Hotels need a self-driving delivery robot that takes room-service orders, parcels and linen from the back office to the guest's door. It shares corridors and lifts with guests and luggage, often at night with no staff near. Food may follow laundry, so its compartments must be disinfected between trips without staff wiping them.

The buyer is a hotel group that runs the machines itself and pays for their repairs. Wear parts, and whatever a trolley damages, must be changed in the hotel with hand tools. The robot must look finished in a lobby. It is a middle-priced product, to be built 2,000 times a year.

The maker assembles in house and buys from a broad regional supply base: foundries, press shops, machining, plastics by all common routes, sheet work, joinery, springs and electronics.

| Need | Target or limit |
|---|---|
| Payload | 20 kg in all, 10 kg in one large order |
| Orders per trip | two large (each a carton of 300 x 280 x 210 mm) or four small, each open only to its own guest |
| Outside size | 510 wide, 620 deep, 1,200 mm high at most |
| Turning | on the spot, inside a 750 mm circle |
| Empty mass | 60 kg at most |
| Speed | 0.8 m/s |
| Floors, laden | 6 degree ramps, 10 mm sills |
| Supply | 48 V, 55 W on average, 9 h per charge |
| Surroundings | indoors, 0 to 45 °C |
| Opening a compartment | reaches at most 100 mm toward the guest, pushes a hand with at most 30 N |
| Shut compartment | withstands a 100 N pull, also without power |
| Stability, empty | stays up when pushed with 60 N at 1 m height |
| Emergency stop, laden | within 0.4 m, independent of software |
| Spill | 0.5 litre stays in the compartment |
| Repair | battery or drive wheel changed in 15 minutes |

**Design reasoning**

**What the corridor asks of the machine**

I take 48 kg empty, so 68 kg or 667 N laden. On a 6 degree ramp the weight pulls back with 667 x sin 6° = 70 N. Rolling drag of 2% adds 13 N, so the drive must push with 83 N. Two upright cartons side by side would need at least 2 x 280 = 560 mm of width, against a limit of 510. The two bays are therefore stacked, with floors at 240 and 588 mm.

| Choice | Taken | Rejected, and why |
|---|---|---|
| Drive wheels | midway, with a castor at each corner; turning circle about 640 mm | at the rear castors' place: the front corners sweep about 940 mm |
| Wheel mounting | each on its own sprung arm | fixed to the base: a hollow under one wheel takes its grip while the castors stand |
| Doors | two leaves per bay on linkages; about 60 mm reach forward | leaf hinged at its rear edge: its 274 mm radius sweeps 117 mm forward. A drawer for the carton comes out 280 mm |
| Main sensor | one 270 degree lidar in a slot 188 to 225 mm above the floor | on the head: it looks over suitcases |

The slot cuts the body in two. Four columns carry the upper half, all inside the lidar's 90 degree blind sector. The front pair stands 146 mm behind the lidar, where the sector is 146 mm to each side; the columns end at 112 mm.

**Keeping two tyres on the floor**

The hub motors have 165 mm tyres. Each arm pivots 105 mm ahead of its axle, with a spring 155 mm from the pivot. The spring (2.5 mm wire, 11 coils, 2.79 N/mm) is compressed from 118 to 85 mm and gives 92 N. At the tyre that is 92 x 155/105 = 136 N; motor and arm add about 32 N. Two tyres thus press with 336 N and, at a grip of 0.4, push with 134 N.

- Ramp: 83 N x 0.0825 m / 2 = 3.4 N m per wheel. The motor is rated 5 N m.
- Speed: 556 degrees/s on this tyre is 0.8 m/s.
- Sill: from rest, the front castors (about 166 N, 75 mm wheels) need 166 x 25.5/27.5 = 154 N to climb 10 mm. With about 134 N at the tyres, that is not assured. At 0.3 m/s the robot carries 3.1 J, and the lift takes 1.7 J. The controller therefore takes sills forward and on the move, at 0.3 m/s or more. Stiffer springs would help here, but would unload the castors that keep the robot upright.

**A base with holes where it needs strength**

Battery and wheels come out downward, so the 4 mm bottom plate keeps only two 49.5 mm strips beside the battery at the axle. If the front castors briefly take the whole 667 N at 205 mm, the moment is 137 N m. On 99 x 4²/6 = 264 mm³ that is 519 MPa, and S235 yields at 235. The battery cover therefore becomes the backbone: a tunnel with 3 mm walls 98 mm high, running on as girders to both castor bridges. The walls give 2 x 3 x 98²/6 = 9,604 mm³ and 14 MPa. At the 42 mm neck by the bridge it is 26 MPa, and through the screw holes there about 31 MPa.

**Doors that open beside the guest**

Each leaf hangs on two swing arms and is moved by a crank 122 mm long. It steps out of its seam, then goes round the corner while turning only 28 degrees. A self-locking worm motor (1.5 N m, 30 degrees/s) takes 85/30 = 2.8 s. Leaf and carrier weigh under 1 kg, so a 6 degree ramp asks about 0.13 N m.

A friction clutch slips at 1 N m, or 1/0.122 = 8 N at the crank's pin. At 2 N m the leaf would push a hand near its rear edge with about 45 N as it starts to open, against a limit of 30. A sprung solenoid bolt drops behind the shut crank and holds without power. While a leaf closes, the door board holds the bolt drawn, so the clutch need not lift it. A 100 N pull on the leaf should load it with about 180 N; it holds 300 N. Pull knobs behind the lower rear panel release dead doors.

A removable divider splits each bay for two small orders. It has a raised grip, 10 mm high, on each face; a grip hole 18 mm wide would let a finger through. The ultraviolet lamp of each level is fed through the contacts of both its locks, so it works only behind locked doors. A 4 mm lip makes each cabin floor a tray of about 0.6 litre.

**Pieces and how they are made at 2,000 a year**

| Pieces | Material | Process and what it asks |
|---|---|---|
| Doors, panels, head, neck, nose, band | PC-ABS | injection moulding; 3 mm walls, drafted ribs and bosses |
| Cabin liners | ASA | injection moulding; one liner serves both levels |
| Skirts, bumpers | ABS | injection moulding; separate, as they take the knocks |
| Bottom plate, castor bridges, spring towers | S235, 4 and 5 mm | laser, bending, tapping, zinc |
| Decks, battery cover, rear frame, door carriers | 5052, 2 to 5 mm | laser; most are bent; holes too near a bend are drilled afterwards |
| Sensor, pod and speaker brackets, head stays | galvanised steel, 2 and 3 mm | laser and bending |
| Suspension arms | 6061 | milled, so that axle seat and pivot bore are parallel |
| Columns; posts | 6061 | turned; sawn from flat bar |
| Pivot shaft | C45 | turned and ground |
| Door shafts, pins, clutch hubs | stainless 303 | turned |
| Bush blocks | 6063 | sawn from an extrusion |

Hub motors, castors, battery, computers, sensors, gear motors, locks, fans and lamps are bought.

**Power, stopping and leads**

The 48 V, 12 Ah pack holds 576 Wh: 576/55 = 10.5 h. The drives are fed through a relay and transistors in series, each held on by its own contact of the stop button. The first contact also feeds the relays that hold the motor windings open. When it opens, the windings are shorted and brake the wheels without software.

The power trunk climbs the left rear post and the network cable the right one, both in the blind sector. Each hub motor's lead has a loop for the arm's 8 degrees up and down. Doors and liners carry no wires.

**Building it up, and getting back in**

Arms are threaded on the pivot shaft and screwed to the bare plate. Wheels, springs, battery cover, bridges and castors follow. Next come battery, boards and nose, then the lower deck with its posts, linkages, middle deck and top deck. Side panels, leaves and head are screwed on from inside the empty frame. The liners slide in from behind, and the rear frame closes the back.

Battery and drive wheels come out from below, so the robot must first be raised or laid down. A cradle that holds its 48 kg must come with each hotel's robots; it is not drawn yet. For a battery change, the rear bumper (two screws) and lower rear panel (four) come off and the pack is unplugged. Four tray screws let it down. For a drive wheel, the front bumper (two screws) and the nose come off and the motor's lead is untied and unplugged; two more screws let the wheel down. Plugged holes in the liners give a driver access to the side panels' and head's screws.

**Check against the brief**

| Target | Verdict |
|---|---|
| Payload | to be tested; laid out for 10 kg per level |
| Orders, carton | carton met: at 300 mm width there are 334 mm of depth and 238 mm of height, clear of arms, rail and lamp; four small orders missed: dividers make four bays, not yet finger-proof. With the divider out, the carton leans on its 12 mm high floor rail |
| Size | met: 459 x 558 x 1,081 mm of 510 x 620 x 1,200, over the soft switching edges |
| Turning | met: about 640 of 750 mm |
| Mass | met on the 48 kg budget, of 60 kg; weigh the first build |
| Speed, ramp | met on the level and uphill: 0.8 m/s, 3.4 of 5 N m; only 0.5 m/s down ramps for the stop's sake, which the buyer must still be asked about |
| 10 mm sill | to be tested; forward and on the move only. In reverse or at a crawl it may stop; the controller then backs it off and runs it up forward |
| Supply | 48 V met; 55 W and 9 h not shown: computers, sensors, display, light strip and fans are rated at 41 W and level rolling takes 13 x 0.8 = 10 W, which leaves 4 W for losses, doors, lamps and the brakes' coils. The average has to be worked out, then tested; so has the pack's ageing, as 9 h at 55 W takes 495/576 = 86% of a new one |
| 0 to 45 °C | to be tested |
| Door reach | met: about 60 of 100 mm |
| Force on a hand | to be tested; with the clutch at 1 N m, about 10 N expected at the leaf's meeting edge and 45/2 = 23 N near its rear edge as it starts to open |
| 100 N pull | missed; the bolt has margin, but the leaf's meeting edge may come out 7 to 18 mm, with the lamp lit. A catch near that edge must hold the leaf in, and a switch on the deck behind the leaf must cut the lamp; their places and leads have to be worked out |
| 60 N push | to be tested; about 70 N expected sideways; from behind, and from the front after reversing, not shown |
| Stop | missed on a ramp, where it creeps on; on the level to be tested, about 0.29 m expected |
| Spill | met standing on the level, about 0.6 litre; missed on a ramp, and in a stop at 1.1 m/s², which tilts it as much, where it runs over the 4 mm lip; loose trays with a higher rim must hold it; their shape, round the floor rail and under a carton, has to be worked out |
| Disinfection | to be tested; the dividers' grips keep the lamp's direct light off their own front faces and off about 20 mm of divider ahead of them; a grip that shades less must be found |
| Repair time | to be tested |
| Hand tools | to be tried on the first build; panels, bumpers, doors and castors are screwed on, the switching edges stuck to the skirts |
| Middle price | not costed; parts and assembly must be priced before release |

Trade-offs:
- There is no parking brake. With shorted windings the robot creeps on a ramp, and with no power it is heavy to push. Each drive wheel needs a spring-applied brake in its hub of over (70 + 54) x 0.0825/2 = 5.1 N m, held off by the stop loops, with a hand release; its coil adds to the 55 W. The choice of hub, the coils' leads and their supply have to be worked out. The 54 N stop 68 kg from 0.8 m/s in 0.4 m; as braking unloads the tyres and leaves a grip of about 134/(1 + 0.4 x 41/105) = 116 N, 124 N is too much. The controller therefore keeps the robot to 0.5 m/s down ramps, where 70 + 21 = 91 N will do. A speed limiter independent of software must back it, and is still to be designed.
- The switching edges are read by controllers, outside the stop button's loops. Behind the robot they are the only obstacle sensing. A safety relay must bring them into the loops, and reverse must be slow enough to stop within their give. The relay's place and leads, and that speed, have to be worked out.
- The empty robot already leans noticeably at about half the push that tips it. Pushed from behind, it leans 14.6/157 = 0.093 rad over the front castors before the arms reach their lower stops; pushed from the front after reversing, it does the same over the rear ones. As 471 x (0.157 - 0.093 x 0.32) = 60 N, a centre of mass over the axle fails if it lies above 320 mm. Its height and its distance from the axle have to be worked out; less droop or lower weight must mend a miss.
- The swing arms stay in the cabins' front corners, with only the clutch to spare fingers. Guards must keep fingers out; their shape has to be worked out.
- Between divider and shut leaf a gap of under 20 mm remains, and it runs on over the divider's front top corner. Stiff rubber must close both. The decks' front edges would catch a plain strip of that height as the liner slides in, so its shape has to be worked out.

**Creeping on ramps, pinching at doors**

The changes asked for above are not yet in the model that follows. They hold up its release.

design.py (build123d, millimetres) builds the pieces and their assembly, and ends with product, the parts list, where each made piece names the folder of its shop programs. Its other words: bodies: what moves as one, the first standing still; joins: how the copies of a body hold; joints: a tree, each at 0 in the pose drawn; stops: copies that meet at the end of a range; loops: pins that close a linkage; rolls: how it runs on the floor; springs: their two ends; cables: drawn only; order: each copy with the way it comes from, and how far; show: about six seconds of the product at work; along: threaded on before the wire is fixed; carries: the load of its use; yearly: how many are made in a year; spec: the ratings, loads, sizes and flows of such a product; drives: what moves each axis; tools: tool points with their payload; harnesses: wires and cables with their ends, holds and runs, cut to length. Part 1 of 5:

FILE: design.py
"""Hotel delivery robot: a differential-drive base under two cargo levels with four powered doors. The doors face -y."""

import math
from bisect import bisect
from collections import namedtuple
from functools import cache, partial
from itertools import accumulate

from build123d import *


# ---------------------------------------------------------------- sizes: the skin

WALL, THIN_WALL = 3, 2.5
SEAM = 0.8
DOOR_GAP, DOOR_BEVEL = 2.4, 1.3
BOND = 0.1  # glue line
DRAFT, GATE_FLAT = 0.55, 0.7
TAPER = math.tan(math.radians(DRAFT))
# height, half width, reach to the front and to the back, fullness of the plan in front and behind
TOWER = [
    (15, 220, 262, 262, 4.3, 5.6),
    (80, 225.5, 267.5, 267.5, 4.2, 5.7),
    (190, 229, 271, 271, 4, 5.7),
    (330, 229.5, 271.5, 271.5, 3.7, 5.7),
    (570, 229.5, 268, 271, 3.55, 5.6),
    (750, 228.5, 261, 269.5, 3.5, 5.5),
    (858, 225.5, 251, 268, 3.55, 5.4),
    (936, 211, 240, 238, 3.7, 4.8),
    (1000, 198, 226, 205, 3.9, 4.2),
    (1045, 189, 216, 189, 3.9, 3.9),
    (1100, 170, 200, 162, 3.9, 3.6),
]
NECK = [(840, 222, 243, 5.4), (895, 212, 226, 5), (1070, 179, 172, 3.8)]  # height, half width, reach to the back, fullness
FAR = 300  # beyond the skin on every side
FRONT_SEAM_Y, REAR_SEAM_Y = -112, 229
SKIRT_Z = (23, 52)
SLOT_Z, SLOT_END_Y = (188, 225.5), 35
LOWER_DOOR_Z, BAND_Z, UPPER_DOOR_Z = (230, 560), (562, 586), (588, 935)
DOOR_CORNER = (-195, 835)  # the upper leaves' cut corner: y at the top edge, z at the rear edge
REAR_SEAM_Z = 589
SHOULDER_Z, SHOULDER_BLEND = 858, 42
NECK_DRAW, NECK_DRAW_Y = 1.6, (-30, 140)  # the neck narrows by this much toward the rear as draft
SCOOP_Y, SCOOP_R = 45, 100  # the neck's scoop ends in a quarter circle
STRIP_LINE = [(SCOOP_Y - SCOOP_R, SHOULDER_Z + SCOOP_R), (90, 1013), (215, 1036)]  # lower edge of the light strip
STRIP_H = 21
HEAD_Z = 937
ROOF_RIDGE, ROOF_SLOPE, ROOF_FALL, ROOF_R, HEAD_EDGE_R = (62, 1083.5), 21.7, 5, 100, 18
GLASS_Y, GLASS, GLASS_FULLNESS, GLASS_T = -89, (354, 270), 4, 1.1
GLASS_TAPE, GLASS_TAPE_WINDOW, GLASS_TAPE_T = (316, 216, 30), (284, 184, 6), 0.8
DISPLAY = (274, 166, 9)  # 11.6 inch module
TOP_WINDOW_Y, TOP_WINDOW, PANE_T, THIN_PANE_T = 115, (44, 26), 2, 1
POD, POD_Y, POD_R, POD_WINDOW = (166, 42), (-262, -212), 7, (140, 22)
POD_CHIN, POD_TILT = (10, 11), 45  # the window's middle lies so far under the pod's and behind its tip; the camera sees the floor from 0.25 to 3.2 m ahead
STOP_Z, STOP_Y, STOP_DISH_D, STOP_GUARD, STOP_HOLE_D, STOP_STROKE = 1003, 182, 52, (41, 49, 11), 16.2, 4
GRILLE_X, GRILLE_Z, GRILLE, GRILLE_PITCH, GRILLE_D = 88, 968, (9, 7), 9, 2
VENT_X, VENT_Z, VENT_PITCH, VENT_D, VENT_RINGS = 131, (510, 790), 5.6, 3, 3
WELL_X, WELL_Z, WELL_D = 188, (326, 567), 8.6
CAP_Z, CAP, CAP_R = 356, (95, 98), 34
CAP_LEDGE, HOOK, BARB, CAP_NOTCH = 12, (1.2, 6, 7), 0.7, (20, 6)
SONAR_X, SONAR_Z, SONAR_PITCH, SONAR_D = 118, 143, 26, 16
NOSE_SCOOP_X, NOSE_SCOOP_Z, NOSE_SCOOP_Y, NOSE_SCOOP_R, NOSE_EDGE_R = (29, 52, 148, 172), 168, -224, 14, 5
STEREO_X, STEREO_Z, STEREO_WINDOW = 72, 176.5, (33, 12)
BUMPER_T, BUMPER_SCREW_X, BUMPER_SCREW_Z = 3.5, 76, 62
BUMPERS = {-1: (37, 83.5, 122), 1: (37, 73, 150)}  # front and rear: bottom and top at their ends, and how far from the axle these lie
CORNER_CAP_X, CORNER_CAP_H, CORNER_CAP_Y = 128, 10, {-1: 165, 1: 205}
BUMPER_RAMP = (8, 1.1, 0.8)  # the ends run out, so that nothing hooks them: length, height left at the tip, and taper of both edges
EDGE_Z, EDGE_T, EDGE_X = (24, 36.5), 15, 222  # the switching edges stand 7.5 ahead of all that is hard
DOOR_SEAL = (9, 2)  # width and thickness
LEAF_RIB, LEAF_RIB_X, LEAF_RIB_GAP, LEAF_RIB_RUN_OUT = (1.7, 18), 14, 7, 0.5  # root and height; the upright one's place, its gaps to cabin floor and top edge, and the slope of its ends
SCREW_BOSS, INSERT_BOSS, SPACER_BOSS = (7, 2.8, 6), (11, 5.6, 8), (9, 5, 8)  # across, hole, straight depth: for 3.5 thread-forming screws, M4 inserts and M4 screws that pass
BOSS_FLOOR, RIB_T = 0.7, 1.1
LAP_T, LAP_W, LAP_PLAY, LAP_REACH = 2, 6, 0.2, 45  # lips and tongues behind the seams
NEAR_LAP, DEEP_LAP = WALL + 0.3, WALL + NECK_DRAW + 0.7  # depths of the lips under the skin
HEAD_LAP_Y, HEAD_FINS_Y, JAMB_Z, JAMB_W, REAR_LAP_X = (-168, -60), (-158, -115, -78), (886, 922), 10.5, 176
END_HOOK, END_HOOK_Z, END_HOOK_ROOT = (4.5, 2, 12), 48, {-1: 187, 1: 212}  # finger of a bumper or the band: width, thickness, length; a bumper's height and root
BAND_HOOK_Z, BAND_HOOK_ROOT = 572, -154
LIGHT_DEPTH, LIGHT_CARRIER, LED_TAPE = 13, (18, 2), (8, 1.9)  # the LED tape's seat under the skin; height and thickness of its carrier and of itself
PANEL_RIB, PANEL_RIBS = (1.7, 7), [(-70, 240, 940), (-70, 58, 182), (0, 240, 850), (0, 58, 182), (70, 58, 850), (175, 58, 850)]  # root and height; y, from z, to z

# ---------------------------------------------------------------- sizes: the base

CLEAR = {3: 3.4, 3.5: 4, 4: 4.5, 5: 5.5, 6: 6.6, 8: 9}  # ISO 273 medium
PITCH = {3: 0.5, 4: 0.7, 5: 0.8, 6: 1, 8: 1.25}  # ISO 261 coarse
CLINCH_HOLE = {3: 4.2, 4: 5.4, 5: 6.4}
SHEET = 2
CHAMFER, RUNNING_PLAY = 0.5, 0.05
ROD_THREAD, BUMP_THREAD, STOP_THREAD, SHAFT_THREAD, PIN_THREAD = 14, 17, 10.5, 9.5, 7.5  # depths of blind threads
PLATE_Z, PLATE_T, PLATE_X, PLATE_Y, PLATE_WAIST, PLATE_LIP = 26, 4, 205, 247, 125, (176, 74)
PLATE_TOP = PLATE_Z + PLATE_T
WHEEL_D, WHEEL_W, WHEEL_X = 165, 45, 185  # 6.5 inch hub motor
HUB_RIM_D, HUB_GAP_D, HUB_STACK, HUB_BEARING_Z = 132, 112, 30, 14.5
AXLE_Z = WHEEL_D / 2
AXLE_D, AXLE_FLAT, AXLE_END_X = 16, 7, 122
CASTOR_X, CASTOR_Y, CASTOR_D, CASTOR_W, CASTOR_H, CASTOR_TRAIL = 134, 181, 75, 25, 100, 24
CASTOR_PLATE, CASTOR_HOLES, CASTOR_ROOM = (67, 77, 2.5), (51.5, 61.5), 66
BRIDGE_T, BRIDGE_W, BRIDGE_X, BRIDGE_HOLES, BRIDGE_POSTS, BRIDGE_PLAY = 5, 84, 194, (72, 56), (164, 48), 0.1
BRIDGE_TOP = CASTOR_H + BRIDGE_T
ARM_X, ARM_W, ARM_EYE_R, ARM_SLOPE, ARM_KNEE, ARM_SWING = 138, 28, 10, 33, 31, (-8, 8)
ARM_L, PIVOT_Z = 105, 41  # the pivot lies low and far ahead, so that thrust changes a wheel's load by only 0.4 of itself
ARM_UNDER, ARM_BACK, ARM_TAIL, ARM_END, AXLE_CAP, AXLE_CAP_PITCH = -6.5, 17.5, 7.5, 91, (25, 48, 8), 29
PIVOT_BLOCK, PIVOT_BLOCK_NOSE, PIVOT_BLOCK_HOLES, PIVOT_D, PIVOT_END_PLAY = (16, 54, 25), 11, (14, 36), 12, 0.2
PIVOT_SHAFT_D, PIVOT_SHAFT_L, PIVOT_SET_SCREW = PIVOT_D - RUNNING_PLAY, 316, (6, 8)
ARM_BORE, PIVOT_BUSH, PIVOT_SHIM = PIVOT_D + 2, (PIVOT_D, 12, 20), (18, PIVOT_D, 1)  # bush: bore, length, flange; DIN 988 shim: outside, bore, thickness
CIRCLIP_T, CIRCLIP_GROOVE_D, CIRCLIP_GROOVE_W = 1, 11.5, 1.1  # DIN 471
AXLE_HATCH = (116, 54)  # where the opening under an axle begins, and its width
SPRING_Y, SPRING_D, SPRING_WIRE, SPRING_L, SPRING_FREE, SPRING_COILS = 50, 26, 2.5, 85, 118, 11
SPRING_TOP = AXLE_Z + ARM_TAIL + SPRING_L
TOWER_T, TOWER_W, TOWER_BACK, TOWER_HOLES_Y = 5, 36, 110, (40, 92)
BUFFER, ARM_BUFFER_Y, BUMP_POST, BUMP_Y, GUIDE = 15, 82, (15, 44), 75, (20, 8)
COLUMN_D, FRONT_COLUMN, REAR_COLUMN = 20, (102, -48), (180, CASTOR_Y)
BATTERY, PAD, PAD_T, PAD_FITTED, PAD_Y = (130, 190, 95), (120, 24, 4), 3, 2, 60
BATTERY_Z = PLATE_Z + PAD_FITTED
COVER_T, COVER_IN = 3, BATTERY[0] / 2 + 1
COVER_UNDER = BATTERY_Z + BATTERY[2] + PAD_FITTED
COVER_L, COVER_FOOT_X, COVER_SCREW_X, COVER_SCREWS_Y, TRAY_SCREW_Y = 164, 91, 84, (-58, -36, 36, 58), 74
GIRDER_Z, GIRDER_END, GIRDER_SCREW_Y, GIRDER_SCREWS_Z = (50, 92, 118), 160, 150, (59, 83)  # the cover's walls run on to both bridges: underside, top at the tip and at the root
BOARD_T, BOARD_R, BOARD_HOLE, BOARD_LIFT = 1.6, 3, 3.2, 6
DRIVE_BOARD, DRIVE_HOLES = (124, 160), (108, 148)
POWER_BOARD, POWER_HOLES, POWER_X = (168, 124), (158, 114), -80
DOOR_BOARD, DOOR_HOLES, DOOR_BOARD_Y = (96, 70), (86, 60), -150
SHELF, SHELF_LIFT, SENSOR_LIFT = (334, 130), 10, 30
SHELF_TOP, SENSOR_TOP = BRIDGE_TOP + SHELF_LIFT + SHEET, BRIDGE_TOP + SENSOR_LIFT + SHEET
NAV, NAV_X, NAV_HOLES = (124, 96, 32), 84, (136, 80)
LIDAR_Y, LIDAR, LIDAR_D, LIDAR_HEAD, LIDAR_TOP, LIDAR_HOLES = -194, (56, 56, 45), 50, (44, 27), 220, (40, 68)
SENSOR_TAB_Y, STEREO_CAMERA, STEREO_HOLES, SONAR_SEAT_Y = -200, (44, 12, 20), 32, -247
NOSE_PEG_AT, NOSE_PEG_Y, GROMMET_PEG, GROMMET = (120, 173.5), -192, (8.6, 5, 1), (16, 12, 8)  # the grommet: flange, hole, bore
PANEL_PEG_AT, PANEL_EAR_X, PANEL_EAR_W = (103, 72), 215, 26  # y and z of a side panel's lower pegs, and the plate's ears for them
SLOT_WALL_Y, SLOT_BOSSES = -106, [(x * 60, -93) for x in (-1, 1)] + [(x * 179, 8) for x in (-1, 1)]
CEILING_T, CEILING_TAPE, CEILING_TAPES = 2, (19, 130, 1), [(-170, -110, 0), (170, -110, 0), (0, -228, 90)]  # x, y, angle
SKIRT_TABS = [(40, -228), (196, -104), (196, 104), (40, 228)]
CONTACT_X, CONTACT_Y, CONTACT_D, CHARGE_BLOCK, CHARGE_SCREW_X = 16, 114, 20, (96, 26, 5), 40
CONTACT_T, CONTACT_STEM, CONTACT_PRESS = 2, (8, 16), 0.08

# ---------------------------------------------------------------- sizes: the tower

FLOORS = (240, 588)
CABIN_W, CABIN_H, CABIN_BACK, CABIN_R = 390, 300, 163, 20
LINER_DRAFT, SILL_Y, PEG_RISES, PEG_D, ACCESS_D = 0.6, -260, (100, 190), 4.5, 11
RUNNER, RUNNER_X, RUNNER_Y, RUNNER_SCREW_Y = (20, 3.5), (-140, -35, 35, 140), (-205, 185), 177
DIVIDER_T, DIVIDER_Y, DIVIDER_PLAY, DIVIDER_PAD = 3, -236, 2.25, (3.4, 40, 3)
DIVIDER_GRIP = (1.7, 10, 70)  # root, height and length
RAIL, RAIL_FLOOR, RAIL_Y, RAIL_L, SPILL_LIP = (6.6, 12, 1.5), 3.5, -104, 262, (5, 4)
DECK_TOPS = [floor - WALL - RUNNER[1] for floor in FLOORS]
DECK_T, MIDDLE_T = 5, 4
DRIVE_RISE, HANGER_D = 309.5, 10  # the door motors' seat above a cabin floor
MIDDLE_UNDER = DECK_TOPS[1] - MIDDLE_T
TOP_DECK = FLOORS[1] + DRIVE_RISE
POST, POST_X, POST_Y, POST_TOP, POST_FOOT_PITCH = (12, 30), 210, (-100, 125), 853.5, 16
POST_PIN, POST_MITRE, TAB_PLAY = (4, 12), 30, 0.1  # the mitred tops lead the decks' tabs in
TRUNK_Y, POST_TIES_Z, FRAME_TIES_Z, TIE_MOUNT, TIE_MOUNT_H = 104, (272, 380, 490, 630, 768), (310, 455, 600, 745, 890), 19, 5
POST_IN, POST_OUT, POST_FRONT = POST_X - POST[0] / 2, POST_X + POST[0] / 2, POST_Y[0] - POST[1] / 2
MIDDLE_SCREW_Z, MIDDLE_SCREW_PITCH, TOP_SCREWS_Z = 557, 15, (790, 815)
PANEL_SCREW_RISES = [(POST_Y[0], 60), (POST_Y[0], 170), (POST_Y[1], 60), (POST_Y[1], 240)]  # y and height above each cabin floor
PANEL_SCREWS = [(y, floor + rise) for floor in FLOORS for y, rise in PANEL_SCREW_RISES]
SHORT_BOSSES, SHORT_BOSS_CORE = [(y, z) for y, z in PANEL_SCREWS if z > FLOORS[1] + CABIN_H / 2], 8  # where a side panel leans in, the screw holes are cored on into its wall
HANGERS = [(x * 180, -120) for x in (-1, 1)] + [(x * 70, -202) for x in (-1, 1)]  # a driver reaches them through the open doors
BAND_LIP_Y, LIP_LOW, BAND_SCREWS, FRAME_SCREW = -240, 552, [(x, 568) for x in (-100, 0, 100)], (80, 559.5)
FRAME_Y, FRAME_T, FRAME_X, FRAME_TOP, FRAME_FOOT = 186, 3, 197, 926, (120, 212)
FRAME_BACK = FRAME_Y + FRAME_T
FRAME_WINDOWS = [(126, 335, 84, 110), (60, 440, 64, 70), (95, 668, 134, 130)]  # x, z, width, height
PANEL_BOSSES, PANEL_LIFT = [(x * 180, z) for x in (-1, 1) for z in (620, 830)], 30
NECK_BOSSES, NECK_POST = [(x, 914) for x in (-125, -45, 45, 125)], (40, 980)
LUG_AT, LUG_W, LUG_ROOT, EAR_ROOT, EAR_TIP = (85, 154), 24, 884, 14, (20, 8)
FAN, FAN_T, FAN_HOLES, DUCT_D, DUCT_WALL, DUCT_Y = 40, 10, 32, 40, 1.5, (202.5, 258.5)
GASKET_T, GASKET_W, GASKET_SQUEEZE, COLLAR_T = 5, 10, 1.5, 1.8
DUCT_SEAL = (56, 36, GASKET_T)
LAMP, LAMP_RISE, LAMP_HOLES, LAMP_LEAD_X, LAMP_FACE = (170, 24, 18), 262, 150, 45, 12
LAMP_LIFT, LAMP_PLAY = 18, 2  # the lamp stands through the liner's back wall, its diodes 7 mm inside the cabin
LAMP_Y = FRAME_Y - LAMP_LIFT
THRESHOLD_T, THRESHOLD_PLAY, BAND_SHELF = 8, 1, (45, 30, 8)  # a threshold stands above the leaves' lower edges and shades that gap from the lamp; the band's shelves under it: x, width, depth
RELEASE_X, RELEASE_Z, RELEASE_WINDOW, REAR_LIP_X = (104, 128), 560, (44, 20), (60, 142)  # knobs of the lower and the upper locks' release cables
SERVICE_H, SERVICE_HOLES, SERVICE_X, SWITCH_PITCH = 48, 116, 17, 20
SCREEN_PC, SCREEN_PC_Y, SCREEN_PC_HOLES = (170, 100, 20), 45, (150, 80)
AERIALS, TOP_CAMERA, TAPE_START_Y = [(-74, -15), (-74, 5), (74, -15)], (26, 26, 12), -48
SPEAKER_Y, SPEAKER, SPEAKER_HOLES, SPEAKER_FOOT = 170, 52, 42, (45, LUG_AT[1])
POD_BOSS, POD_FOOT, POD_TAB_W, DEPTH_CAMERA, DEPTH_HOLES = (60, 8), (30, -197), 62, (90, 20, 20), 45
STAYS = {"front": (160, -60, 1010), "rear": (130, 100, 1055)}  # bosses of the head cover: x, y, z
STAY_T, STAY_W, STAY_STEP = 3, 30, 34

# ---------------------------------------------------------------- sizes: the linkage of a right-hand door

SHAFT_AT, ARM_PIN_AT, MOTOR_AT, CRANK_PIN_AT = (203, -131), (128, -208), (153, -134), (56, -208)
CRANK_SWING = 85
LINK_T, LINK_W, SHAFT_D, PIN_D, PIN_L, PIN_COLLAR = 6, 19, 10, 6, 24.5, (10, 11)
SWING_T, SWING_W, SWING_BORE, SWING_PIN = 10, 20, 9.97, (4, 20)
GROOVE_Z, GROOVE_D, GROOVE_W, CLIP_T = 22.2, 5, 0.8, 0.7  # DIN 6799
BUSH_FLANGE, END_PLAY = 1, 0.4
ARM_RISE, CRANK_RISE = (8, 253.5), 291  # undersides above a cabin floor
BLOCK_H, BLOCK_R, BLOCK_PITCH = 22, 9.5, 12
BLOCK_RISE = (ARM_RISE[0] + SWING_T + BUSH_FLANGE + END_PLAY + BLOCK_H / 2, ARM_RISE[1] - BUSH_FLANGE - BLOCK_H / 2)
TAB_RISE = [rise + SWING_T + BUSH_FLANGE + PIN_COLLAR[1] for rise in ARM_RISE]
CARRIER_X, CARRIER_Y, CARRIER_W, CARRIER_T, CARRIER_HOLES = (ARM_PIN_AT[0] + CRANK_PIN_AT[0]) / 2, -224, 90, 3, (60, 184)
CARRIER_RISE = (sum(TAB_RISE) + CARRIER_T) / 2
MOTOR_BOX, MOTOR_END, MOTOR_CAN, MOTOR_HOLES = (46, 32, 25), 14.5, (24.4, 31), [(x, y) for x in (-25, 8) for y in (-9, 9)]
MOTOR_FLAT, SLIP_BORE, SET_SCREW_L = 2.5, 6.03, 6
CLUTCH_D, CLUTCH_COLLAR, CLUTCH_STEM, CLUTCH_THREAD, CRANK_BORE = 20, 7, (10, 15.5), (1, 7), 10.2
LINING_T, WASHER_T, DISC_T, DISC_FREE, DISC_FITTED, NUT_T = 1, 2, 0.8, 1.35, 1.22, 5
CRANK_STOP, CRANK_STOP_R = (15, 16), (95, 40)  # across and long; along the crank when shut and when open
MAGNET_R, HALL, HALL_SCREW = 48, (22, 10, 4), 9
LOCK, LOCK_HOLES, LOCK_R = (16, 26, 24), 19, 85
BOLT, BOLT_BITE, BOLT_STROKE, BOLT_PLAY = (7, 8), 4.5, 6, 0.6
LOCK_NIPPLE = (5, 4, 20)  # of the release cable: across, long, height
FASCIA_PLAN, FASCIA_OUT, FASCIA_RELIEF = [(126.5, -213), (196, -172), (196, FRONT_SEAM_Y - 1)], 4, 1.5  # edge of a drive plate, and the middle of the flanges that stand on it
FASCIA_TOP, FASCIA_CORNER = 959, (63, 42)  # the top deck's flanges; length of a corner flange at its foot and at its top
GUARD_PLAN, GUARD_SCREWS = [(46, FRONT_SEAM_Y - 1), (46, -168), (73, -213), (126, -213), (184, -179), (196, -160), (196, FRONT_SEAM_Y - 1)], [(60, -157), (184, -137)]
GUARD_RISE, GUARD_CUP, GUARD_WALL, GUARD_WALL_Y = 289, (24, 8), 2, (-166, -148)  # a crank guard's floor; its cup round the clutch; its walls and their ends
ARM_ANGLE = math.degrees(math.atan2(ARM_PIN_AT[1] - SHAFT_AT[1], ARM_PIN_AT[0] - SHAFT_AT[0]))
CRANK_ANGLE = math.degrees(math.atan2(CRANK_PIN_AT[1] - MOTOR_AT[1], CRANK_PIN_AT[0] - MOTOR_AT[0]))
HALLS_AT = [(MOTOR_AT[0] + MAGNET_R * math.cos(a), MOTOR_AT[1] + MAGNET_R * math.sin(a)) for a in map(math.radians, (CRANK_ANGLE, CRANK_ANGLE + CRANK_SWING))]
LOCK_MAGNET_AT, LOCK_AT = (tuple(Vector(MOTOR_AT) + Vector(LOCK_R, aside).rotate(Axis.Z, CRANK_ANGLE))[:2] for aside in (0, (LINK_W + BOLT[0]) / 2 + BOLT_PLAY))

SIDES = (-1, 1)
UP, DOWN, FRONT, BACK = (0, 0, 1), (0, 0, -1), (0, -1, 0), (0, 1, 0)
ON_BASE, UNDER_TOP = (Align.CENTER, Align.CENTER, Align.MIN), (Align.CENTER, Align.CENTER, Align.MAX)

# ---------------------------------------------------------------- sizes: the computers' sockets

SOCKETS = {"JST XH 4": (12.6, 6, 5), "JST PH 2": (6.1, 4.8, 4.5), "JST PH 4": (10.1, 4.8, 4.5), "JST GH 4": (6.5, 4.5, 3), "DF13 2x15": (22, 5, 4), "RJ45": (11.9, 6.9, 13), "USB-A": (12.5, 5.1, 12), "USB-C": (8.4, 2.6, 6.5)}
NAV_PORTS = {name: (plug, (x, y, NAV[2]), UP) for name, (plug, x, y) in {
    "bus": ("JST XH 4", -45, -8), "network": ("RJ45", 44, -10), "left camera": ("USB-A", -12, -12), "right camera": ("USB-A", 16, -12),
    "left sonar": ("JST GH 4", -20, -38), "lidar": ("JST GH 4", 2, -38), "right sonar": ("JST GH 4", 24, -38)}.items()}
SCREEN_PC_PORTS = {name: (plug, (way[0] * SCREEN_PC[0] / 2 or along, way[1] * SCREEN_PC[1] / 2 or along, SCREEN_PC[2] / 2), way) for name, (plug, way, along) in {
    "bus": ("JST XH 4", FRONT, -62), "network": ("RJ45", (1, 0, 0), 15), "depth camera": ("USB-A", FRONT, 35),
    "display": ("DF13 2x15", FRONT, -20), "touch": ("JST GH 4", FRONT, 10), "backlight": ("JST PH 4", FRONT, 62),
    "top camera": ("USB-C", BACK, 20), "light": ("JST PH 2", BACK, -20), "left speaker": ("JST PH 2", BACK, -55), "right speaker": ("JST PH 2", BACK, 55)}.items()}


# ---------------------------------------------------------------- shared features


def at(x, y, z, way=UP):
    """A place whose z axis points the given way."""
    return Plane((x, y, z), (0, 1, 0) if way[0] else (1, 0, 0), way).location


def front_view(y):
    """The sketch plane across the robot at y: x to the right, z up; it extrudes toward the front."""
    return Plane.XZ.offset(-y)


def corners(pitch, x=0, y=0):
    return [(x + i * pitch[0] / 2, y + j * pitch[1] / 2) for i in SIDES for j in SIDES]


def drill(places, d, depth):
    """Holes that go in against each place's z."""
    with Locations(*places):
        Cylinder(d / 2, depth, align=UNDER_TOP, mode=Mode.SUBTRACT)


def tap_blind(places, d, depth):
    """Blind threads, drilled three pitches deeper."""
    drill(places, d, depth)
    drill(places, d - PITCH[d], depth + 3 * PITCH[d])


def between(rows, z):
    """The row at height z, on curves through the given rows that never overshoot them."""
    k = min(max(bisect([row[0] for row in rows], z) - 1, 0), len(rows) - 2)
    step = rows[k + 1][0] - rows[k][0]
    t, sizes = (z - rows[k][0]) / step, []
    for i in range(1, len(rows[0])):
        rates = [(b[i] - a[i]) / (b[0] - a[0]) for a, b in zip(rows, rows[1:])]
        slopes = [rates[0], *(2 * p * q / (p + q) if p * q > 0 else 0 for p, q in zip(rates, rates[1:])), rates[-1]]
        sizes.append(rows[k][i] + ease(t) * (rows[k + 1][i] - rows[k][i]) + step * t * (1 - t) * ((1 - t) * slopes[k] - t * slopes[k + 1]))
    return sizes


def ease(t):
    t = min(max(t, 0), 1)
    return t * t * (3 - 2 * t)


def half_oval(a, b, fullness, count):
    """Evenly spaced points of half a superellipse, from (a, 0) over (0, b) to (-a, 0)."""
    fine = []
    for k in range(601):
        c, s = math.cos(k * math.pi / 600), math.sin(k * math.pi / 600)
        r = (abs(c) ** fullness + abs(s) ** fullness) ** (-1 / fullness)
        fine.append((a * r * c, b * r * s))
    run = [0, *accumulate(map(math.dist, fine, fine[1:]))]
    points = [(a, 0)]
    for k in range(1, count):
        i = bisect(run, run[-1] * k / count) - 1
        t = (run[-1] * k / count - run[i]) / (run[i + 1] - run[i])
        points.append(tuple(p + t * (q - p) for p, q in zip(fine[i], fine[i + 1])))
    return [*points, (-a, 0)]


def plan(z, end, count=26):
    """The tower's outline at height z: its front half (end = -1) or its rear half."""
    half, front, back, full_front, full_back = between(TOWER, z)
    return [Vector(x, y, z) for x, y in half_oval(half, -front if end < 0 else back, full_front if end < 0 else full_back, count)]


def plan_wire(z, depth):
    """The closed outline at height z, the given depth under the skin."""
    edges = []
    for end in SIDES:
        ring, above, points = plan(z, end), plan(z + 1, end), []
        for k, point in enumerate(ring):
            along = ring[k + 1] - ring[k - 1] if 0 < k < len(ring) - 1 else Vector(0, end if k == 0 else -end, 0)
            out = Vector(along.Y, -along.X, 0).normalized() * end
            points.append(point - out * (depth * math.hypot(1, (above[k] - point).dot(out))))
        step = (points[1] - points[0]).length
        edges.append(Edge.make_spline(points, [Vector(0, end * step, 0), Vector(0, -end * step, 0)], parameters=list(range(len(points))), scale=False))
    return Wire(edges)


@cache
def skin(depth=0):
    """The tower as one smooth solid, the given depth under its skin."""
    low, high, count = TOWER[0][0], TOWER[-1][0], 24
    return Solid.make_loft([plan_wire(low + (high - low) * k / count, depth) for k in range(count + 1)])


def neck_ring(z):
    """The outline of the scooped neck at height z, from the right cheek round the back to the left one."""
    half, back, fullness = between(NECK, z)
    wide, front, _, full_front, _ = between(TOWER, z)
    cheek = [Vector(wide * (1 - (-y / front) ** full_front) ** (1 / full_front), y, z) for y in range(-80, 0, 16)]
    tower = [*cheek, *plan(z, 1, 48), *(Vector(-p.X, p.Y, z) for p in cheek[::-1])]
    neck = [*((half, p.Y) for p in cheek), *half_oval(half, back, fullness, 48), *((-half, p.Y) for p in cheek[::-1])]
    ring = []
    for p, (x, y) in zip(tower, neck):
        inside = SCOOP_R - math.hypot(min(p.Y - SCOOP_Y, 0), min(z - SHOULDER_Z - SCOOP_R, 0))
        under_strip = between(STRIP_LINE, min(max(p.Y, STRIP_LINE[0][0]), STRIP_LINE[-1][0]))[0] - z
        draw = Vector(p.X / wide * NECK_DRAW * ease((p.Y - NECK_DRAW_Y[0]) / (NECK_DRAW_Y[1] - NECK_DRAW_Y[0])), 0, 0)
        ring.append(p - draw + (Vector(x, y, z) - p) * (ease(inside / SHOULDER_BLEND) * (0.25 + 0.75 * ease(under_strip / SHOULDER_BLEND))))
    return ring


@cache
def neck_skin(depth=0):
    """The shoulder and the neck as one smooth solid, the given depth under their skin."""
    heights = [842, 849, 856, 862, 867, 871, 875, 879, 883, 887, 892, 898, 905, 913, 922, *range(932, 1065, 12)]
    wires = []
    for z in heights:
        ring, above, below, points = neck_ring(z), neck_ring(z + 1.5), neck_ring(z - 1.5), []
        for k, point in enumerate(ring):
            out = (ring[min(k + 1, len(ring) - 1)] - ring[max(k - 1, 0)]).cross(above[k] - below[k]).normalized()
            points.append(point - Vector(out.X, out.Y if 0 < k < len(ring) - 1 else 0, out.Z if heights[0] < z < heights[-1] else 0) * depth)
        wires.append(Wire([Edge.make_spline(points, parameters=list(range(len(points)))), Edge.make_line(points[-1], points[0])]))
    return Solid.make_loft(wires)


def roof_z(y):
    return ROOF_RIDGE[1] - abs(y - ROOF_RIDGE[0]) * math.tan(math.radians(ROOF_SLOPE if y < ROOF_RIDGE[0] else ROOF_FALL))


def roof_plane(y, drop=0):
    """The sketch plane on the roof above y, or that far plumb under it."""
    return Plane(Location((0, y, roof_z(y) - drop), (ROOF_SLOPE if y < ROOF_RIDGE[0] else -ROOF_FALL, 0, 0)))


@cache
def head_skin(depth=0):
    """The head under its sloping roof, the given depth under its skin."""
    with BuildPart() as head:
        with BuildSketch(Plane.YZ) as side:
            Polygon((-FAR, SHOULDER_Z), (FAR, SHOULDER_Z), (FAR, roof_z(FAR)), ROOF_RIDGE, (-FAR, roof_z(-FAR)), align=None)
            fillet(side.vertices().sort_by(Axis.Y)[-1], ROOF_R)
            if depth:
                offset(amount=-depth)
        extrude(amount=FAR, both=True)
        add(skin(depth), mode=Mode.INTERSECT)
        rim = [e for e in head.edges() if e.geom_type != GeomType.LINE and min((e @ 0).Z, (e @ 1).Z) > HEAD_Z]
        fillet(rim, HEAD_EDGE_R - depth)
    return head.part


def bosses(places, inside, size=SCREW_BOSS, ribs=0):
    """Drafted bosses, cored down to the wall: the tip at each place, the root in the wall that lies against its z."""
    d, hole, seat = size
    with BuildPart() as part:
        for place in places:
            way = -Plane(place).z_dir
            reach = min(gap for point, _ in inside.find_intersection_points(Axis(place.position, way)) if (gap := (point - place.position).dot(way)) > 0)
            length, depth = reach + d / 2, reach - BOSS_FLOOR
            with Locations(place):
                Cone(d / 2 + length * TAPER, d / 2, length, align=UNDER_TOP)
            if ribs:
                for back, width in ((1, d - 2), (length + 3, d + ribs * length)):
                    with BuildSketch(Plane(place).offset(-back)):
                        Rectangle(RIB_T + 2 * back * TAPER, width)
                loft()
            with Locations(place * Pos(0, 0, -seat)):
                Cylinder(hole / 2, seat, align=ON_BASE, mode=Mode.SUBTRACT)
                Cone(hole / 2 - (depth - seat) * TAPER, hole / 2, depth - seat, align=UNDER_TOP, mode=Mode.SUBTRACT)
        add(inside, mode=Mode.INTERSECT)
    return part.part


def pegs(places, inside):
    """Chamfered pegs that stick in rubber grommets."""
    with BuildPart() as part:
        add(bosses(places, inside, GROMMET_PEG))
        chamfer([e for e in part.edges().filter_by(GeomType.CIRCLE) if abs(2 * e.radius - GROMMET_PEG[0]) < 0.01], 0.8)
    return part.part


def bent(points, t):
    """The section of a bent sheet along its middle line; inside radii are its thickness or a little more."""
    with BuildSketch() as section:
        with BuildLine():
            FilletPolyline(*points, radius=bend_radius(t) + t / 2)
        trace(line_width=t)
    return section.sketch


def bend_radius(t):
    return t if t < 3 else t + 1


def mirrored(piece):
    with BuildPart() as other:
        add(piece)
        mirror(about=Plane.YZ, mode=Mode.REPLACE)
    return other.part


# ---------------------------------------------------------------- shells


def strip_edge(rise):
    return [(y, z + rise) for y, z in STRIP_LINE]


def head_side(rise=0):
    """Side view of what the head cover takes of the tower."""
    edge = strip_edge(STRIP_H + rise)
    with BuildSketch(Plane.YZ) as side:
        with BuildLine():
            ThreePointArc(*edge)
            Polyline(edge[-1], (FAR, edge[-1][1]), (FAR, 1200), (-FAR, 1200), (-FAR, HEAD_Z + rise), (DOOR_CORNER[0], HEAD_Z + rise), edge[0])
        make_face()
    return side.sketch


def glass_outline(grow=0):
    a, b = GLASS[0] / 2 + grow, GLASS[1] / 2 + grow
    with BuildSketch() as outline:
        with BuildLine():
            for end in SIDES:
                Spline(*half_oval(a, end * b, GLASS_FULLNESS, 20), tangents=[(0, end), (0, -end)])
        make_face()
    return outline.sketch


def head_bosses():
    return [at(side * x, y, z, DOWN) for x, y, z in STAYS.values() for side in SIDES]


def pod_opening():
    with BuildSketch(front_view(POD_Y[1])) as opening:
        with Locations((0, HEAD_Z - 0.2)):
            SlotOverall(POD[0] + 2 * SEAM, POD[1] + 2 * SEAM)
    return opening.sketch


def head_rim_z(y):
    """The height of the head cover's rim over a side panel."""
    return HEAD_Z + (y - DOOR_CORNER[0]) * (STRIP_LINE[0][1] + STRIP_H - HEAD_Z) / (STRIP_LINE[0][0] - DOOR_CORNER[0])


def head_fins():
    """Fins that make a groove with the head cover's rim, for the lips of the side panels."""
    top, root = ROOF_RIDGE[1], LAP_T / 2
    with BuildPart() as fins:
        for y in HEAD_FINS_Y:
            rim, lip = head_rim_z(y), head_rim_z(y) + LAP_W
            x = skin_x(y - root, lip, NEAR_LAP + LAP_T + LAP_PLAY)
            with BuildPart():
                with BuildSketch(front_view(y)):
                    Polygon((x - 2.5, rim - 3), (x, lip - 3), (x + 0.1, lip + 1), (FAR, lip + 1), (FAR, top), (x - 24, top), (x - 7, rim - 3), align=None)
                extrude(amount=WALL, both=True)
                with BuildSketch(Plane.YZ):
                    Polygon(*[(y + k * (root + (z - roof_z(y)) * TAPER), z) for k, z in ((1, rim - 4), (1, top), (-1, top), (-1, rim - 4))], align=None)
                extrude(amount=FAR, mode=Mode.INTERSECT)
        add(head_skin(2.8), mode=Mode.INTERSECT)
        mirror(about=Plane.YZ)
    return fins.part


def make_head_cover():
    with BuildPart() as cover:
        add(head_skin())
        add(head_skin(WALL), mode=Mode.SUBTRACT)
        extrude(head_side(), amount=FAR, both=True, mode=Mode.INTERSECT)
        split(bisect_by=front_view(cover.part.bounding_box().max.Y - GATE_FLAT))  # flat for the gate
        extrude(roof_plane(GLASS_Y, 2.4) * glass_outline(2), amount=2.6, dir=DOWN)  # ledge under the glass
        extrude(roof_plane(GLASS_Y, 2) * glass_outline(0.8), amount=5, dir=UP, mode=Mode.SUBTRACT)
        with BuildSketch(roof_plane(GLASS_Y)):
            RectangleRounded(DISPLAY[0] + 4, DISPLAY[1] + 10, 4)
        extrude(amount=8, dir=DOWN, mode=Mode.SUBTRACT)
        with BuildSketch(roof_plane(TOP_WINDOW_Y, 2.4)):
            RectangleRounded(TOP_WINDOW[0] + 5, TOP_WINDOW[1] + 5, 10)
        extrude(amount=2.1, dir=DOWN)
        with BuildSketch(roof_plane(TOP_WINDOW_Y, PANE_T)):
            SlotOverall(TOP_WINDOW[0] + 0.6, TOP_WINDOW[1] + 0.6)
        extrude(amount=5, dir=UP, mode=Mode.SUBTRACT)
        drill([(0, TOP_WINDOW_Y, ROOF_RIDGE[1])], 16, 12)
        extrude(pod_opening(), amount=60, mode=Mode.SUBTRACT)
        add([bosses(head_bosses(), head_skin(2.8)), head_fins()])
    return cover.part


def strip_band(low, high, outer, inner, start=0):
    """A band round the back of the head, between two heights over the light strip's lower edge and two depths under the skin."""
    lower, upper = strip_edge(low), strip_edge(high)
    with BuildPart() as band:
        with BuildSketch(Plane.YZ):
            with BuildLine():
                ThreePointArc(*lower)
                ThreePointArc(*upper)
                Line(lower[0], upper[0])
                Line(lower[-1], upper[-1])
            make_face()
        extrude(amount=FAR, both=True)
        if start:
            split(bisect_by=front_view(start), keep=Keep.BOTTOM)
        add(skin(outer), mode=Mode.INTERSECT)
        add(skin(inner), mode=Mode.SUBTRACT)
    return band.part


def make_light_strip():
    with BuildPart() as strip:
        add(strip_band(0, STRIP_H - BOND, 0, WALL))
        split(bisect_by=front_view(strip.part.bounding_box().max.Y - GATE_FLAT))  # flat for the gate
    return strip.part


def make_light_carrier():
    """A white angle behind the light strip, bonded to it by its foot; it holds the LED tape facing outward."""
    height, t = LIGHT_CARRIER
    with BuildPart() as carrier:
        add(strip_band(0, height, WALL + BOND, LIGHT_DEPTH + t, TAPE_START_Y))
        add(strip_band(t, STRIP_H, 0, LIGHT_DEPTH), mode=Mode.SUBTRACT)
        split(bisect_by=front_view(carrier.part.bounding_box().max.Y - GATE_FLAT))  # flat for the gate
    return carrier.part


def neck_side():
    """Side view of what the neck shell takes of the tower."""
    edge, r = strip_edge(-SEAM), SCOOP_R - SEAM
    edge[0] = (SCOOP_Y - r, edge[0][1])
    low = edge[0][1] - r
    with BuildSketch(Plane.YZ) as side:
        with BuildLine():
            ThreePointArc(*edge)
            Polyline(edge[-1], (FAR + 50, edge[-1][1]), (FAR + 50, low), (SCOOP_Y, low))
            TangentArc((SCOOP_Y, low), edge[0], tangent=(-1, 0))
        make_face()
    return side.sketch


def stop_dish(depth=0):
    """The dish that guards the stop button, the given depth under its skin."""
    with BuildPart() as dish:
        with Locations(at(0, STOP_Y - depth, STOP_Z, BACK)):
            Cone(STOP_DISH_D / 2 - 5 + depth * 0.7, STOP_DISH_D / 2 + 5 + depth, 26 + depth, align=ON_BASE)
    return dish.part


def make_neck_shell():
    with BuildPart() as neck:
        extrude(neck_side(), amount=FAR, both=True)
        add(neck_skin(WALL), mode=Mode.SUBTRACT)
        add(stop_dish(WALL))
        add(neck_skin(), mode=Mode.INTERSECT)
        add(stop_dish(), mode=Mode.SUBTRACT)
        drill([at(0, STOP_Y, STOP_Z, BACK)], STOP_HOLE_D, 2 * WALL)  # 16 mm panel hole, IEC 60947-5-1
        with BuildSketch(front_view(FAR)):  # speaker grilles
            with Locations(*[(side * GRILLE_X, GRILLE_Z) for side in SIDES]):
                with GridLocations(GRILLE_PITCH, GRILLE_PITCH, *GRILLE):
                    Circle(GRILLE_D / 2)
        extrude(amount=FAR - FRAME_Y, mode=Mode.SUBTRACT)
        add(bosses([at(x, FRAME_BACK, z, FRONT) for x, z in NECK_BOSSES], neck_skin(WALL / 2)))
        add(bosses([at(side * NECK_POST[0], FRAME_BACK, NECK_POST[1], FRONT) for side in SIDES], neck_skin(WALL / 2)))  # they take a blow on the stop button
    return neck.part


def upper_door_side():
    """Side view of an upper leaf, with its cut corner."""
    rear, (low, high) = FRONT_SEAM_Y - DOOR_GAP, UPPER_DOOR_Z
    run = (DOOR_CORNER[0] - FRONT_SEAM_Y) / (HEAD_Z - DOOR_CORNER[1])
    with BuildSketch(Plane.YZ) as side:
        Polygon((-FAR - 50, low - 50), (rear, low - 50), (rear, DOOR_CORNER[1]), (rear + run * (high + 50 - DOOR_CORNER[1]), high + 50), (-FAR - 50, high + 50), align=None)
        fillet(side.vertices().sort_by_distance((rear, DOOR_CORNER[1], 0))[0], 80)
    return side.sketch


def panel_ribs():
    """The upright ribs inside the right-hand panel."""
    root, out, rise = PANEL_RIB[0] / 2, TOWER[3][1], 32
    with BuildPart() as ribs:
        for y, low, high in PANEL_RIBS:
            with BuildSketch(Plane.XY.offset(low)):
                Polygon((out, y - root), (out, y + root), (out - rise, y + root - rise * TAPER), (out - rise, y - root + rise * TAPER), align=None)
            extrude(amount=high - low)
        add(skin(WALL / 2), mode=Mode.INTERSECT)
        add(skin(WALL + PANEL_RIB[1]), mode=Mode.SUBTRACT)
    return ribs.part


def lap_room(seam, low, high, lean=TAPER):
    """The room along a seam between two distances from its edge; it leans by the draft."""
    with BuildPart() as room:
        with BuildSketch(seam.plane):
            add(seam.edge(low, high))
        extrude(amount=LAP_REACH, dir=(seam.plane.z_dir - Vector(seam.way) * lean).normalized(), both=True)
    return room.part

def lap(seam):
    """A lip that steps in behind a shell's edge and reaches behind its neighbour."""
    with BuildPart() as lip:
        add(lap_room(seam, -LAP_T, seam.width))
        add(skin(WALL - LAP_PLAY), mode=Mode.INTERSECT)
        add(skin(seam.depth + LAP_T), mode=Mode.SUBTRACT)
        with BuildPart(mode=Mode.SUBTRACT):
            add(lap_room(seam, LAP_PLAY, seam.width + 1))
            add(skin(seam.depth), mode=Mode.SUBTRACT)
    return lip.part


def straight_edge(start, end, low, high):
    """The strip between two distances to the left of a line."""
    left = (Vector(*end) - Vector(*start)).normalized().rotate(Axis.Z, 90)
    with BuildSketch() as strip:
        Polygon(*[(x + left.X * aside, y + left.Y * aside) for (x, y), aside in ((start, low), (end, low), (end, high), (start, high))], align=None)
    return strip.sketch


def scoop_edge(low, high):
    """The same along a side panel's edge round the neck."""
    top, rear = STRIP_LINE[0][1], REAR_SEAM_Y - 2 * LAP_W
    with BuildSketch() as strip:
        for r, mode in ((SCOOP_R + SEAM / 2 - low, Mode.ADD), (SCOOP_R + SEAM / 2 - high, Mode.SUBTRACT)):
            SlotCenterPoint((rear, top - SEAM / 2), (SCOOP_Y, top - SEAM / 2), 2 * r, mode=mode)
        Polygon((-FAR, 0), (rear, 0), (rear, top - 2 * LAP_W), (-FAR, top - 2 * LAP_W), align=None, mode=Mode.INTERSECT)
    return strip.sketch


def jamb_point(z):
    """A point just inside a side panel's slanted edge, as y and z."""
    return FRONT_SEAM_Y + LAP_PLAY + (DOOR_CORNER[0] - FRONT_SEAM_Y) * (z - DOOR_CORNER[1]) / (HEAD_Z - SEAM - DOOR_CORNER[1]), z


Seam = namedtuple("Seam", "plane edge way depth width")  # the view that its edge is drawn in, the edge, and its lip's direction, depth under the skin and width
SIDE_VIEW, REAR_VIEW = Plane.YZ.offset(POST_OUT), Plane((0, PLATE_Y, 0), (-1, 0, 0), BACK)
SIDE_SEAMS = [Seam(SIDE_VIEW, partial(straight_edge, *[(y, head_rim_z(y) - SEAM) for y in HEAD_LAP_Y]), UP, NEAR_LAP, LAP_W),
              Seam(SIDE_VIEW, scoop_edge, (0, 1, 1), DEEP_LAP, LAP_W - 1),
              Seam(SIDE_VIEW, partial(straight_edge, *map(jamb_point, JAMB_Z)), (0, -1, -1), DEEP_LAP, JAMB_W)]
REAR_SEAMS = [Seam(REAR_VIEW, partial(straight_edge, *[(side * REAR_LAP_X, SHOULDER_Z - SEAM) for side in SIDES]), UP, DEEP_LAP, LAP_W - 1),
              Seam(REAR_VIEW, partial(straight_edge, *[(-side * REAR_LAP_X, REAR_SEAM_Z + SEAM / 2) for side in SIDES]), DOWN, NEAR_LAP, LAP_W)]


def rear_tongues(low, high):
    """Tongues along both upright edges of a rear panel, on which the side panels' rear edges bear."""
    heights = [low + (high - low) * k / 12 for k in range(13)]
    with BuildPart() as tongues:
        for y in (REAR_SEAM_Y + 4.5, REAR_SEAM_Y - LAP_W):
            thin = (REAR_SEAM_Y - y) * 2 * TAPER
            edge = [(skin_x(REAR_SEAM_Y, z, WALL) - LAP_PLAY, z + thin * ((z == low) - (z == heights[-1]))) for z in heights]
            with BuildSketch(front_view(y)):
                with BuildLine():
                    outer, inner = Spline(*[(x - thin, z) for x, z in edge]), Spline(*[(x - LAP_T + thin, z) for x, z in edge])
                    Line(outer @ 0, inner @ 0)
                    Line(outer @ 1, inner @ 1)
                make_face()
        loft(ruled=True)
        mirror(about=Plane.YZ)
    return tongues.part


@cache
def make_right_side_panel():
    strip_y, strip_z = STRIP_LINE[0][0] - SEAM / 2, STRIP_LINE[0][1]
    with BuildPart() as panel:
        with BuildSketch(Plane.YZ) as side:
            with BuildLine():
                Polyline((strip_y, strip_z), (strip_y, strip_z + STRIP_H - SEAM), (DOOR_CORNER[0], HEAD_Z - SEAM), (FRONT_SEAM_Y, DOOR_CORNER[1]),
                         (FRONT_SEAM_Y, SLOT_Z[1]), (SLOT_END_Y, SLOT_Z[1]), (SLOT_END_Y, SLOT_Z[0]), (FRONT_SEAM_Y, SLOT_Z[0]), (FRONT_SEAM_Y, SKIRT_Z[1] + SEAM),
                         (REAR_SEAM_Y, SKIRT_Z[1] + SEAM), (REAR_SEAM_Y, SHOULDER_Z - SEAM), (SCOOP_Y, SHOULDER_Z - SEAM))
                TangentArc((SCOOP_Y, SHOULDER_Z - SEAM), (strip_y, strip_z), tangent=(-1, 0))
            make_face()
            fillet(side.vertices().sort_by_distance((FRONT_SEAM_Y, DOOR_CORNER[1], 0))[0], 80)
            fillet(side.vertices().filter_by_position(Axis.X, SLOT_END_Y - 1, SLOT_END_Y + 1), 4)
        extrude(amount=FAR, dir=(1, 0, 0))
        add(skin(), mode=Mode.INTERSECT)
        add(skin(WALL), mode=Mode.SUBTRACT)
        add(bosses([at(POST_OUT, y, z, (-1, 0, 0)) for y, z in PANEL_SCREWS], skin(WALL / 2), ribs=2))
        drill([at(POST_OUT, y, z, (-1, 0, 0)) for y, z in SHORT_BOSSES], SCREW_BOSS[1], SHORT_BOSS_CORE)
        add([panel_ribs(), *map(lap, SIDE_SEAMS)])
        with Locations((skin_x(FRONT_SEAM_Y, BAND_HOOK_Z, WALL), FRONT_SEAM_Y + END_HOOK[2] / 2 + 1, BAND_HOOK_Z)):  # a fork for the band's finger
            with Locations(*[(0, 0, k * (END_HOOK[1] + LAP_PLAY)) for k in SIDES]):
                Box(2 * THIN_WALL, END_HOOK[2], PANEL_RIB[0])
        add(pegs([at(PANEL_EAR_X - 2 * PLATE_T, end * PANEL_PEG_AT[0], PANEL_PEG_AT[1], (-1, 0, 0)) for end in SIDES], skin(WALL / 2)))
    return panel.part


def make_left_side_panel():
    return mirrored(make_right_side_panel())


def leaf_screws(floor, side=1):
    return [(side * x, z) for x, z in corners(CARRIER_HOLES, CARRIER_X, floor + CARRIER_RISE)]


def leaf_ribs(level):
    """An upright rib behind a leaf's meeting edge, and two gussets that tie it to the nearer bosses."""
    (root, high), floor, top = LEAF_RIB, FLOORS[level], (LOWER_DOOR_Z[1], HEAD_Z - POD[1] / 2 - DOOR_GAP)[level]
    foot, head = (Vector(LEAF_RIB_X, WALL - skin_y(LEAF_RIB_X, z, -1), z) for z in (floor + LEAF_RIB_GAP, top - LEAF_RIB_GAP))
    along = head - foot
    with BuildPart() as ribs:
        for depth in (-high / 2, high + WALL):
            with BuildSketch(Plane((foot + head) / 2 + Vector(BACK) * depth, along, along.cross(Vector(1, 0, 0)))):
                Rectangle(along.length - 2 * depth * LEAF_RIB_RUN_OUT, root - 2 * depth * TAPER)
        loft()
        add(skin(WALL + high), mode=Mode.SUBTRACT)
        for x, z in leaf_screws(floor)[:2]:
            face, boss = -skin_y(LEAF_RIB_X, z, -1), x - sum(INSERT_BOSS[:2]) / 4
            for y, start in ((face, LEAF_RIB_X), (face + high, LEAF_RIB_X), (CARRIER_Y - 1, x - INSERT_BOSS[0] / 2 - 1)):
                with BuildSketch(front_view(y)):
                    with Locations(((start + boss) / 2, z)):
                        Rectangle(boss - start, RIB_T + 2 * (CARRIER_Y - y) * TAPER)
            loft(ruled=True)
        add(skin(WALL / 2), mode=Mode.INTERSECT)
    return ribs.part


@cache
def door_leaf(level):
    low, high = (LOWER_DOOR_Z, UPPER_DOOR_Z)[level]
    with BuildPart() as leaf:
        with BuildSketch(front_view(FRONT_SEAM_Y - DOOR_GAP)):
            Polygon((DOOR_GAP / 2, low), (FAR, low), (FAR, high), (DOOR_GAP / 2, high), align=None)
            with Locations((0, HEAD_Z)):
                SlotOverall(POD[0] + 2 * DOOR_GAP, POD[1] + 2 * DOOR_GAP, mode=Mode.SUBTRACT)
        extrude(amount=FAR)
        if level:
            extrude(upper_door_side(), amount=FAR, both=True, mode=Mode.INTERSECT)
        add(skin(), mode=Mode.INTERSECT)
        rim = leaf.faces().sort_by(Axis.Z)[0 if level else -1]
        chamfer(rim.edges().sort_by(SortBy.LENGTH)[-1], DOOR_BEVEL)  # the edge along the band
        add(skin(WALL), mode=Mode.SUBTRACT)
        add(bosses([at(x, CARRIER_Y, z, BACK) for x, z in leaf_screws(FLOORS[level])], skin(WALL / 2), INSERT_BOSS, ribs=1.3))
        add(leaf_ribs(level))
    return leaf.part


def skin_y(x, z, end):
    """How far the skin lies from the axle, in front (end = -1) or behind."""
    half, front, back, full_front, full_back = between(TOWER, z)
    reach, fullness = (front, full_front) if end < 0 else (back, full_back)
    return reach * (1 - abs(x / half) ** fullness) ** (1 / fullness)


def skin_x(y, z, depth=0):
    """How far the skin, or a face the given depth under it, lies from the middle."""

    def outside(y, z):
        half, front, back, full_front, full_back = between(TOWER, z)
        reach, fullness = (front, full_front) if y < 0 else (back, full_back)
        return half * (1 - abs(y / reach) ** fullness) ** (1 / fullness)

    x = outside(y, z)
    return x - depth * math.hypot(1, outside(y + 1, z) - x, outside(y, z + 1) - x)


def make_lower_right_door():
    return door_leaf(0)


def make_upper_right_door():
    return door_leaf(1)


def make_lower_left_door():
    return mirrored(door_leaf(0))


def make_upper_left_door():
    return mirrored(door_leaf(1))


def door_seal(low, high):
    """A soft lip behind a leaf's meeting edge; the two of a level close the gap between them. It is drawn about the middle of its width."""
    with BuildPart() as seal:
        with Locations((0, -FAR, low)):
            Box(DOOR_SEAL[0], FAR, high - low, align=ON_BASE)
        add(skin(WALL + BOND), mode=Mode.INTERSECT)
        add(skin(WALL + BOND + DOOR_SEAL[1]), mode=Mode.SUBTRACT)
    return seal.part


def make_lower_door_seal():
    return door_seal(*LOWER_DOOR_Z)


def make_upper_door_seal():
    return door_seal(UPPER_DOOR_Z[0], HEAD_Z - POD[1] / 2 - DOOR_GAP)


def wrap(low, high, start, outer=0, inner=WALL, taper=0):
    """The wall round the front (start < 0) or the back of the tower, from y = start on and between two heights, which draft brings together."""
    end, lean = math.copysign(FAR, start), (FAR - abs(start)) * taper
    with BuildPart() as wall:
        with BuildSketch(Plane.YZ):
            Polygon((start, low), (end, low + lean), (end, high - lean), (start, high), align=None)
        extrude(amount=FAR, both=True)
        add(skin(outer), mode=Mode.INTERSECT)
        add(skin(inner), mode=Mode.SUBTRACT)
    return wall.part


def end_hooks(root, catch, z, depth):
    """A flat hook inside each end of a strap whose middle lies the given depth under the skin. It grows from the wall at y = root, and its finger slides in behind the shell that begins at y = catch."""
    (width, t, length), way = END_HOOK, math.copysign(1, catch - root)
    heel, tip, x = catch - way * (SEAM + LAP_PLAY), catch + way * length, skin_x(catch, z - t / 2, WALL) - LAP_PLAY
    wall = [(skin_x(y, z, depth), y) for y in (heel, (2 * heel + root) / 3, (heel + 2 * root) / 3)]
    with BuildPart() as hooks:
        with BuildSketch(Plane.XY.offset(z)):
            Polygon(*wall, (x - width - abs(tip - root) * TAPER, root), (x - width, tip), (x - 1.5, tip), (x, catch), (x + 0.02, heel), align=None)
        extrude(amount=t, both=True)
        with BuildSketch(Plane.YZ):
            Polygon(*[(y, z + k * (t / 2 + abs(y - tip) * TAPER)) for k, y in ((-1, root), (-1, tip), (1, tip), (1, root))], align=None)
        extrude(amount=FAR, both=True, mode=Mode.INTERSECT)
        mirror(about=Plane.YZ)
    return hooks.part


def make_band():
    x, width, depth = BAND_SHELF
    with BuildPart() as band:
        add(wrap(*BAND_Z, FRONT_SEAM_Y - SEAM, taper=TAPER))
        add([bosses([at(x, BAND_LIP_Y, z, BACK) for x, z in BAND_SCREWS], skin(WALL / 2)), end_hooks(BAND_HOOK_ROOT, FRONT_SEAM_Y, BAND_HOOK_Z, WALL / 2)])
        with BuildSketch(Plane(at(0, 1 - skin_y(x, DECK_TOPS[1], -1), DECK_TOPS[1] - LAP_T / 2, BACK))):  # shelves under the thresholds' tips
            with GridLocations(2 * x, 0, 2, 1):
                Rectangle(width, LAP_T)
        extrude(amount=depth + WALL - 1, taper=DRAFT)
    return band.part


def nose_scoops(depth=0):
    """The two scoops that the stereo cameras look through, the given depth under their skin."""
    inner_top, inner, outer, outer_top = NOSE_SCOOP_X
    with BuildPart() as scoops:
        for y, flare in ((NOSE_SCOOP_Y + depth, 0), (-FAR, 1.5)):
            with BuildSketch(front_view(y)) as section:
                low, high = NOSE_SCOOP_Z - flare, 2 * SLOT_Z[0] - NOSE_SCOOP_Z - flare
                Polygon((inner, low), (outer, low), (2 * outer_top - outer, high), (2 * inner_top - inner + 4, high), align=None)
                fillet(section.vertices().group_by(Axis.Y)[0], NOSE_SCOOP_R)
                if depth:
                    offset(amount=depth, kind=Kind.INTERSECTION)
        loft()
        mirror(about=Plane.YZ)
    return scoops.part


@cache
def nose_skin(depth=0):
    """The base under the lidar slot, the given depth under its skin; its top falls forward as draft, and one blend runs along its edge and through the scoops."""
    top = SLOT_Z[0] - depth
    with BuildPart() as nose:
        with BuildSketch(Plane.YZ):
            Polygon((-FAR, 20), (FRONT_SEAM_Y + 40, 20), (FRONT_SEAM_Y + 40, top + 0.4), (-FAR, top - 2), align=None)
        extrude(amount=FAR, both=True)
        add(skin(depth), mode=Mode.INTERSECT)
        add(nose_scoops(depth), mode=Mode.SUBTRACT)
        deck = nose.faces().sort_by(Axis.Z)[-1]
        fillet([e for e in deck.edges() if (e @ 0.5).Y < NOSE_SCOOP_Y and abs((e % 0.5).Y) > 0.99], NOSE_SCOOP_R - depth)
        front = nose.faces().sort_by_distance((0, -FAR, SONAR_Z))[0]
        fillet([e for e in front.edges() if min((e @ 0).Z, (e @ 1).Z) > SONAR_Z], NOSE_EDGE_R - depth)
    return nose.part


def bumper_seats(end):
    return [at(side * BUMPER_SCREW_X, end * PLATE_Y, BUMPER_SCREW_Z, (0, -end, 0)) for side in SIDES]
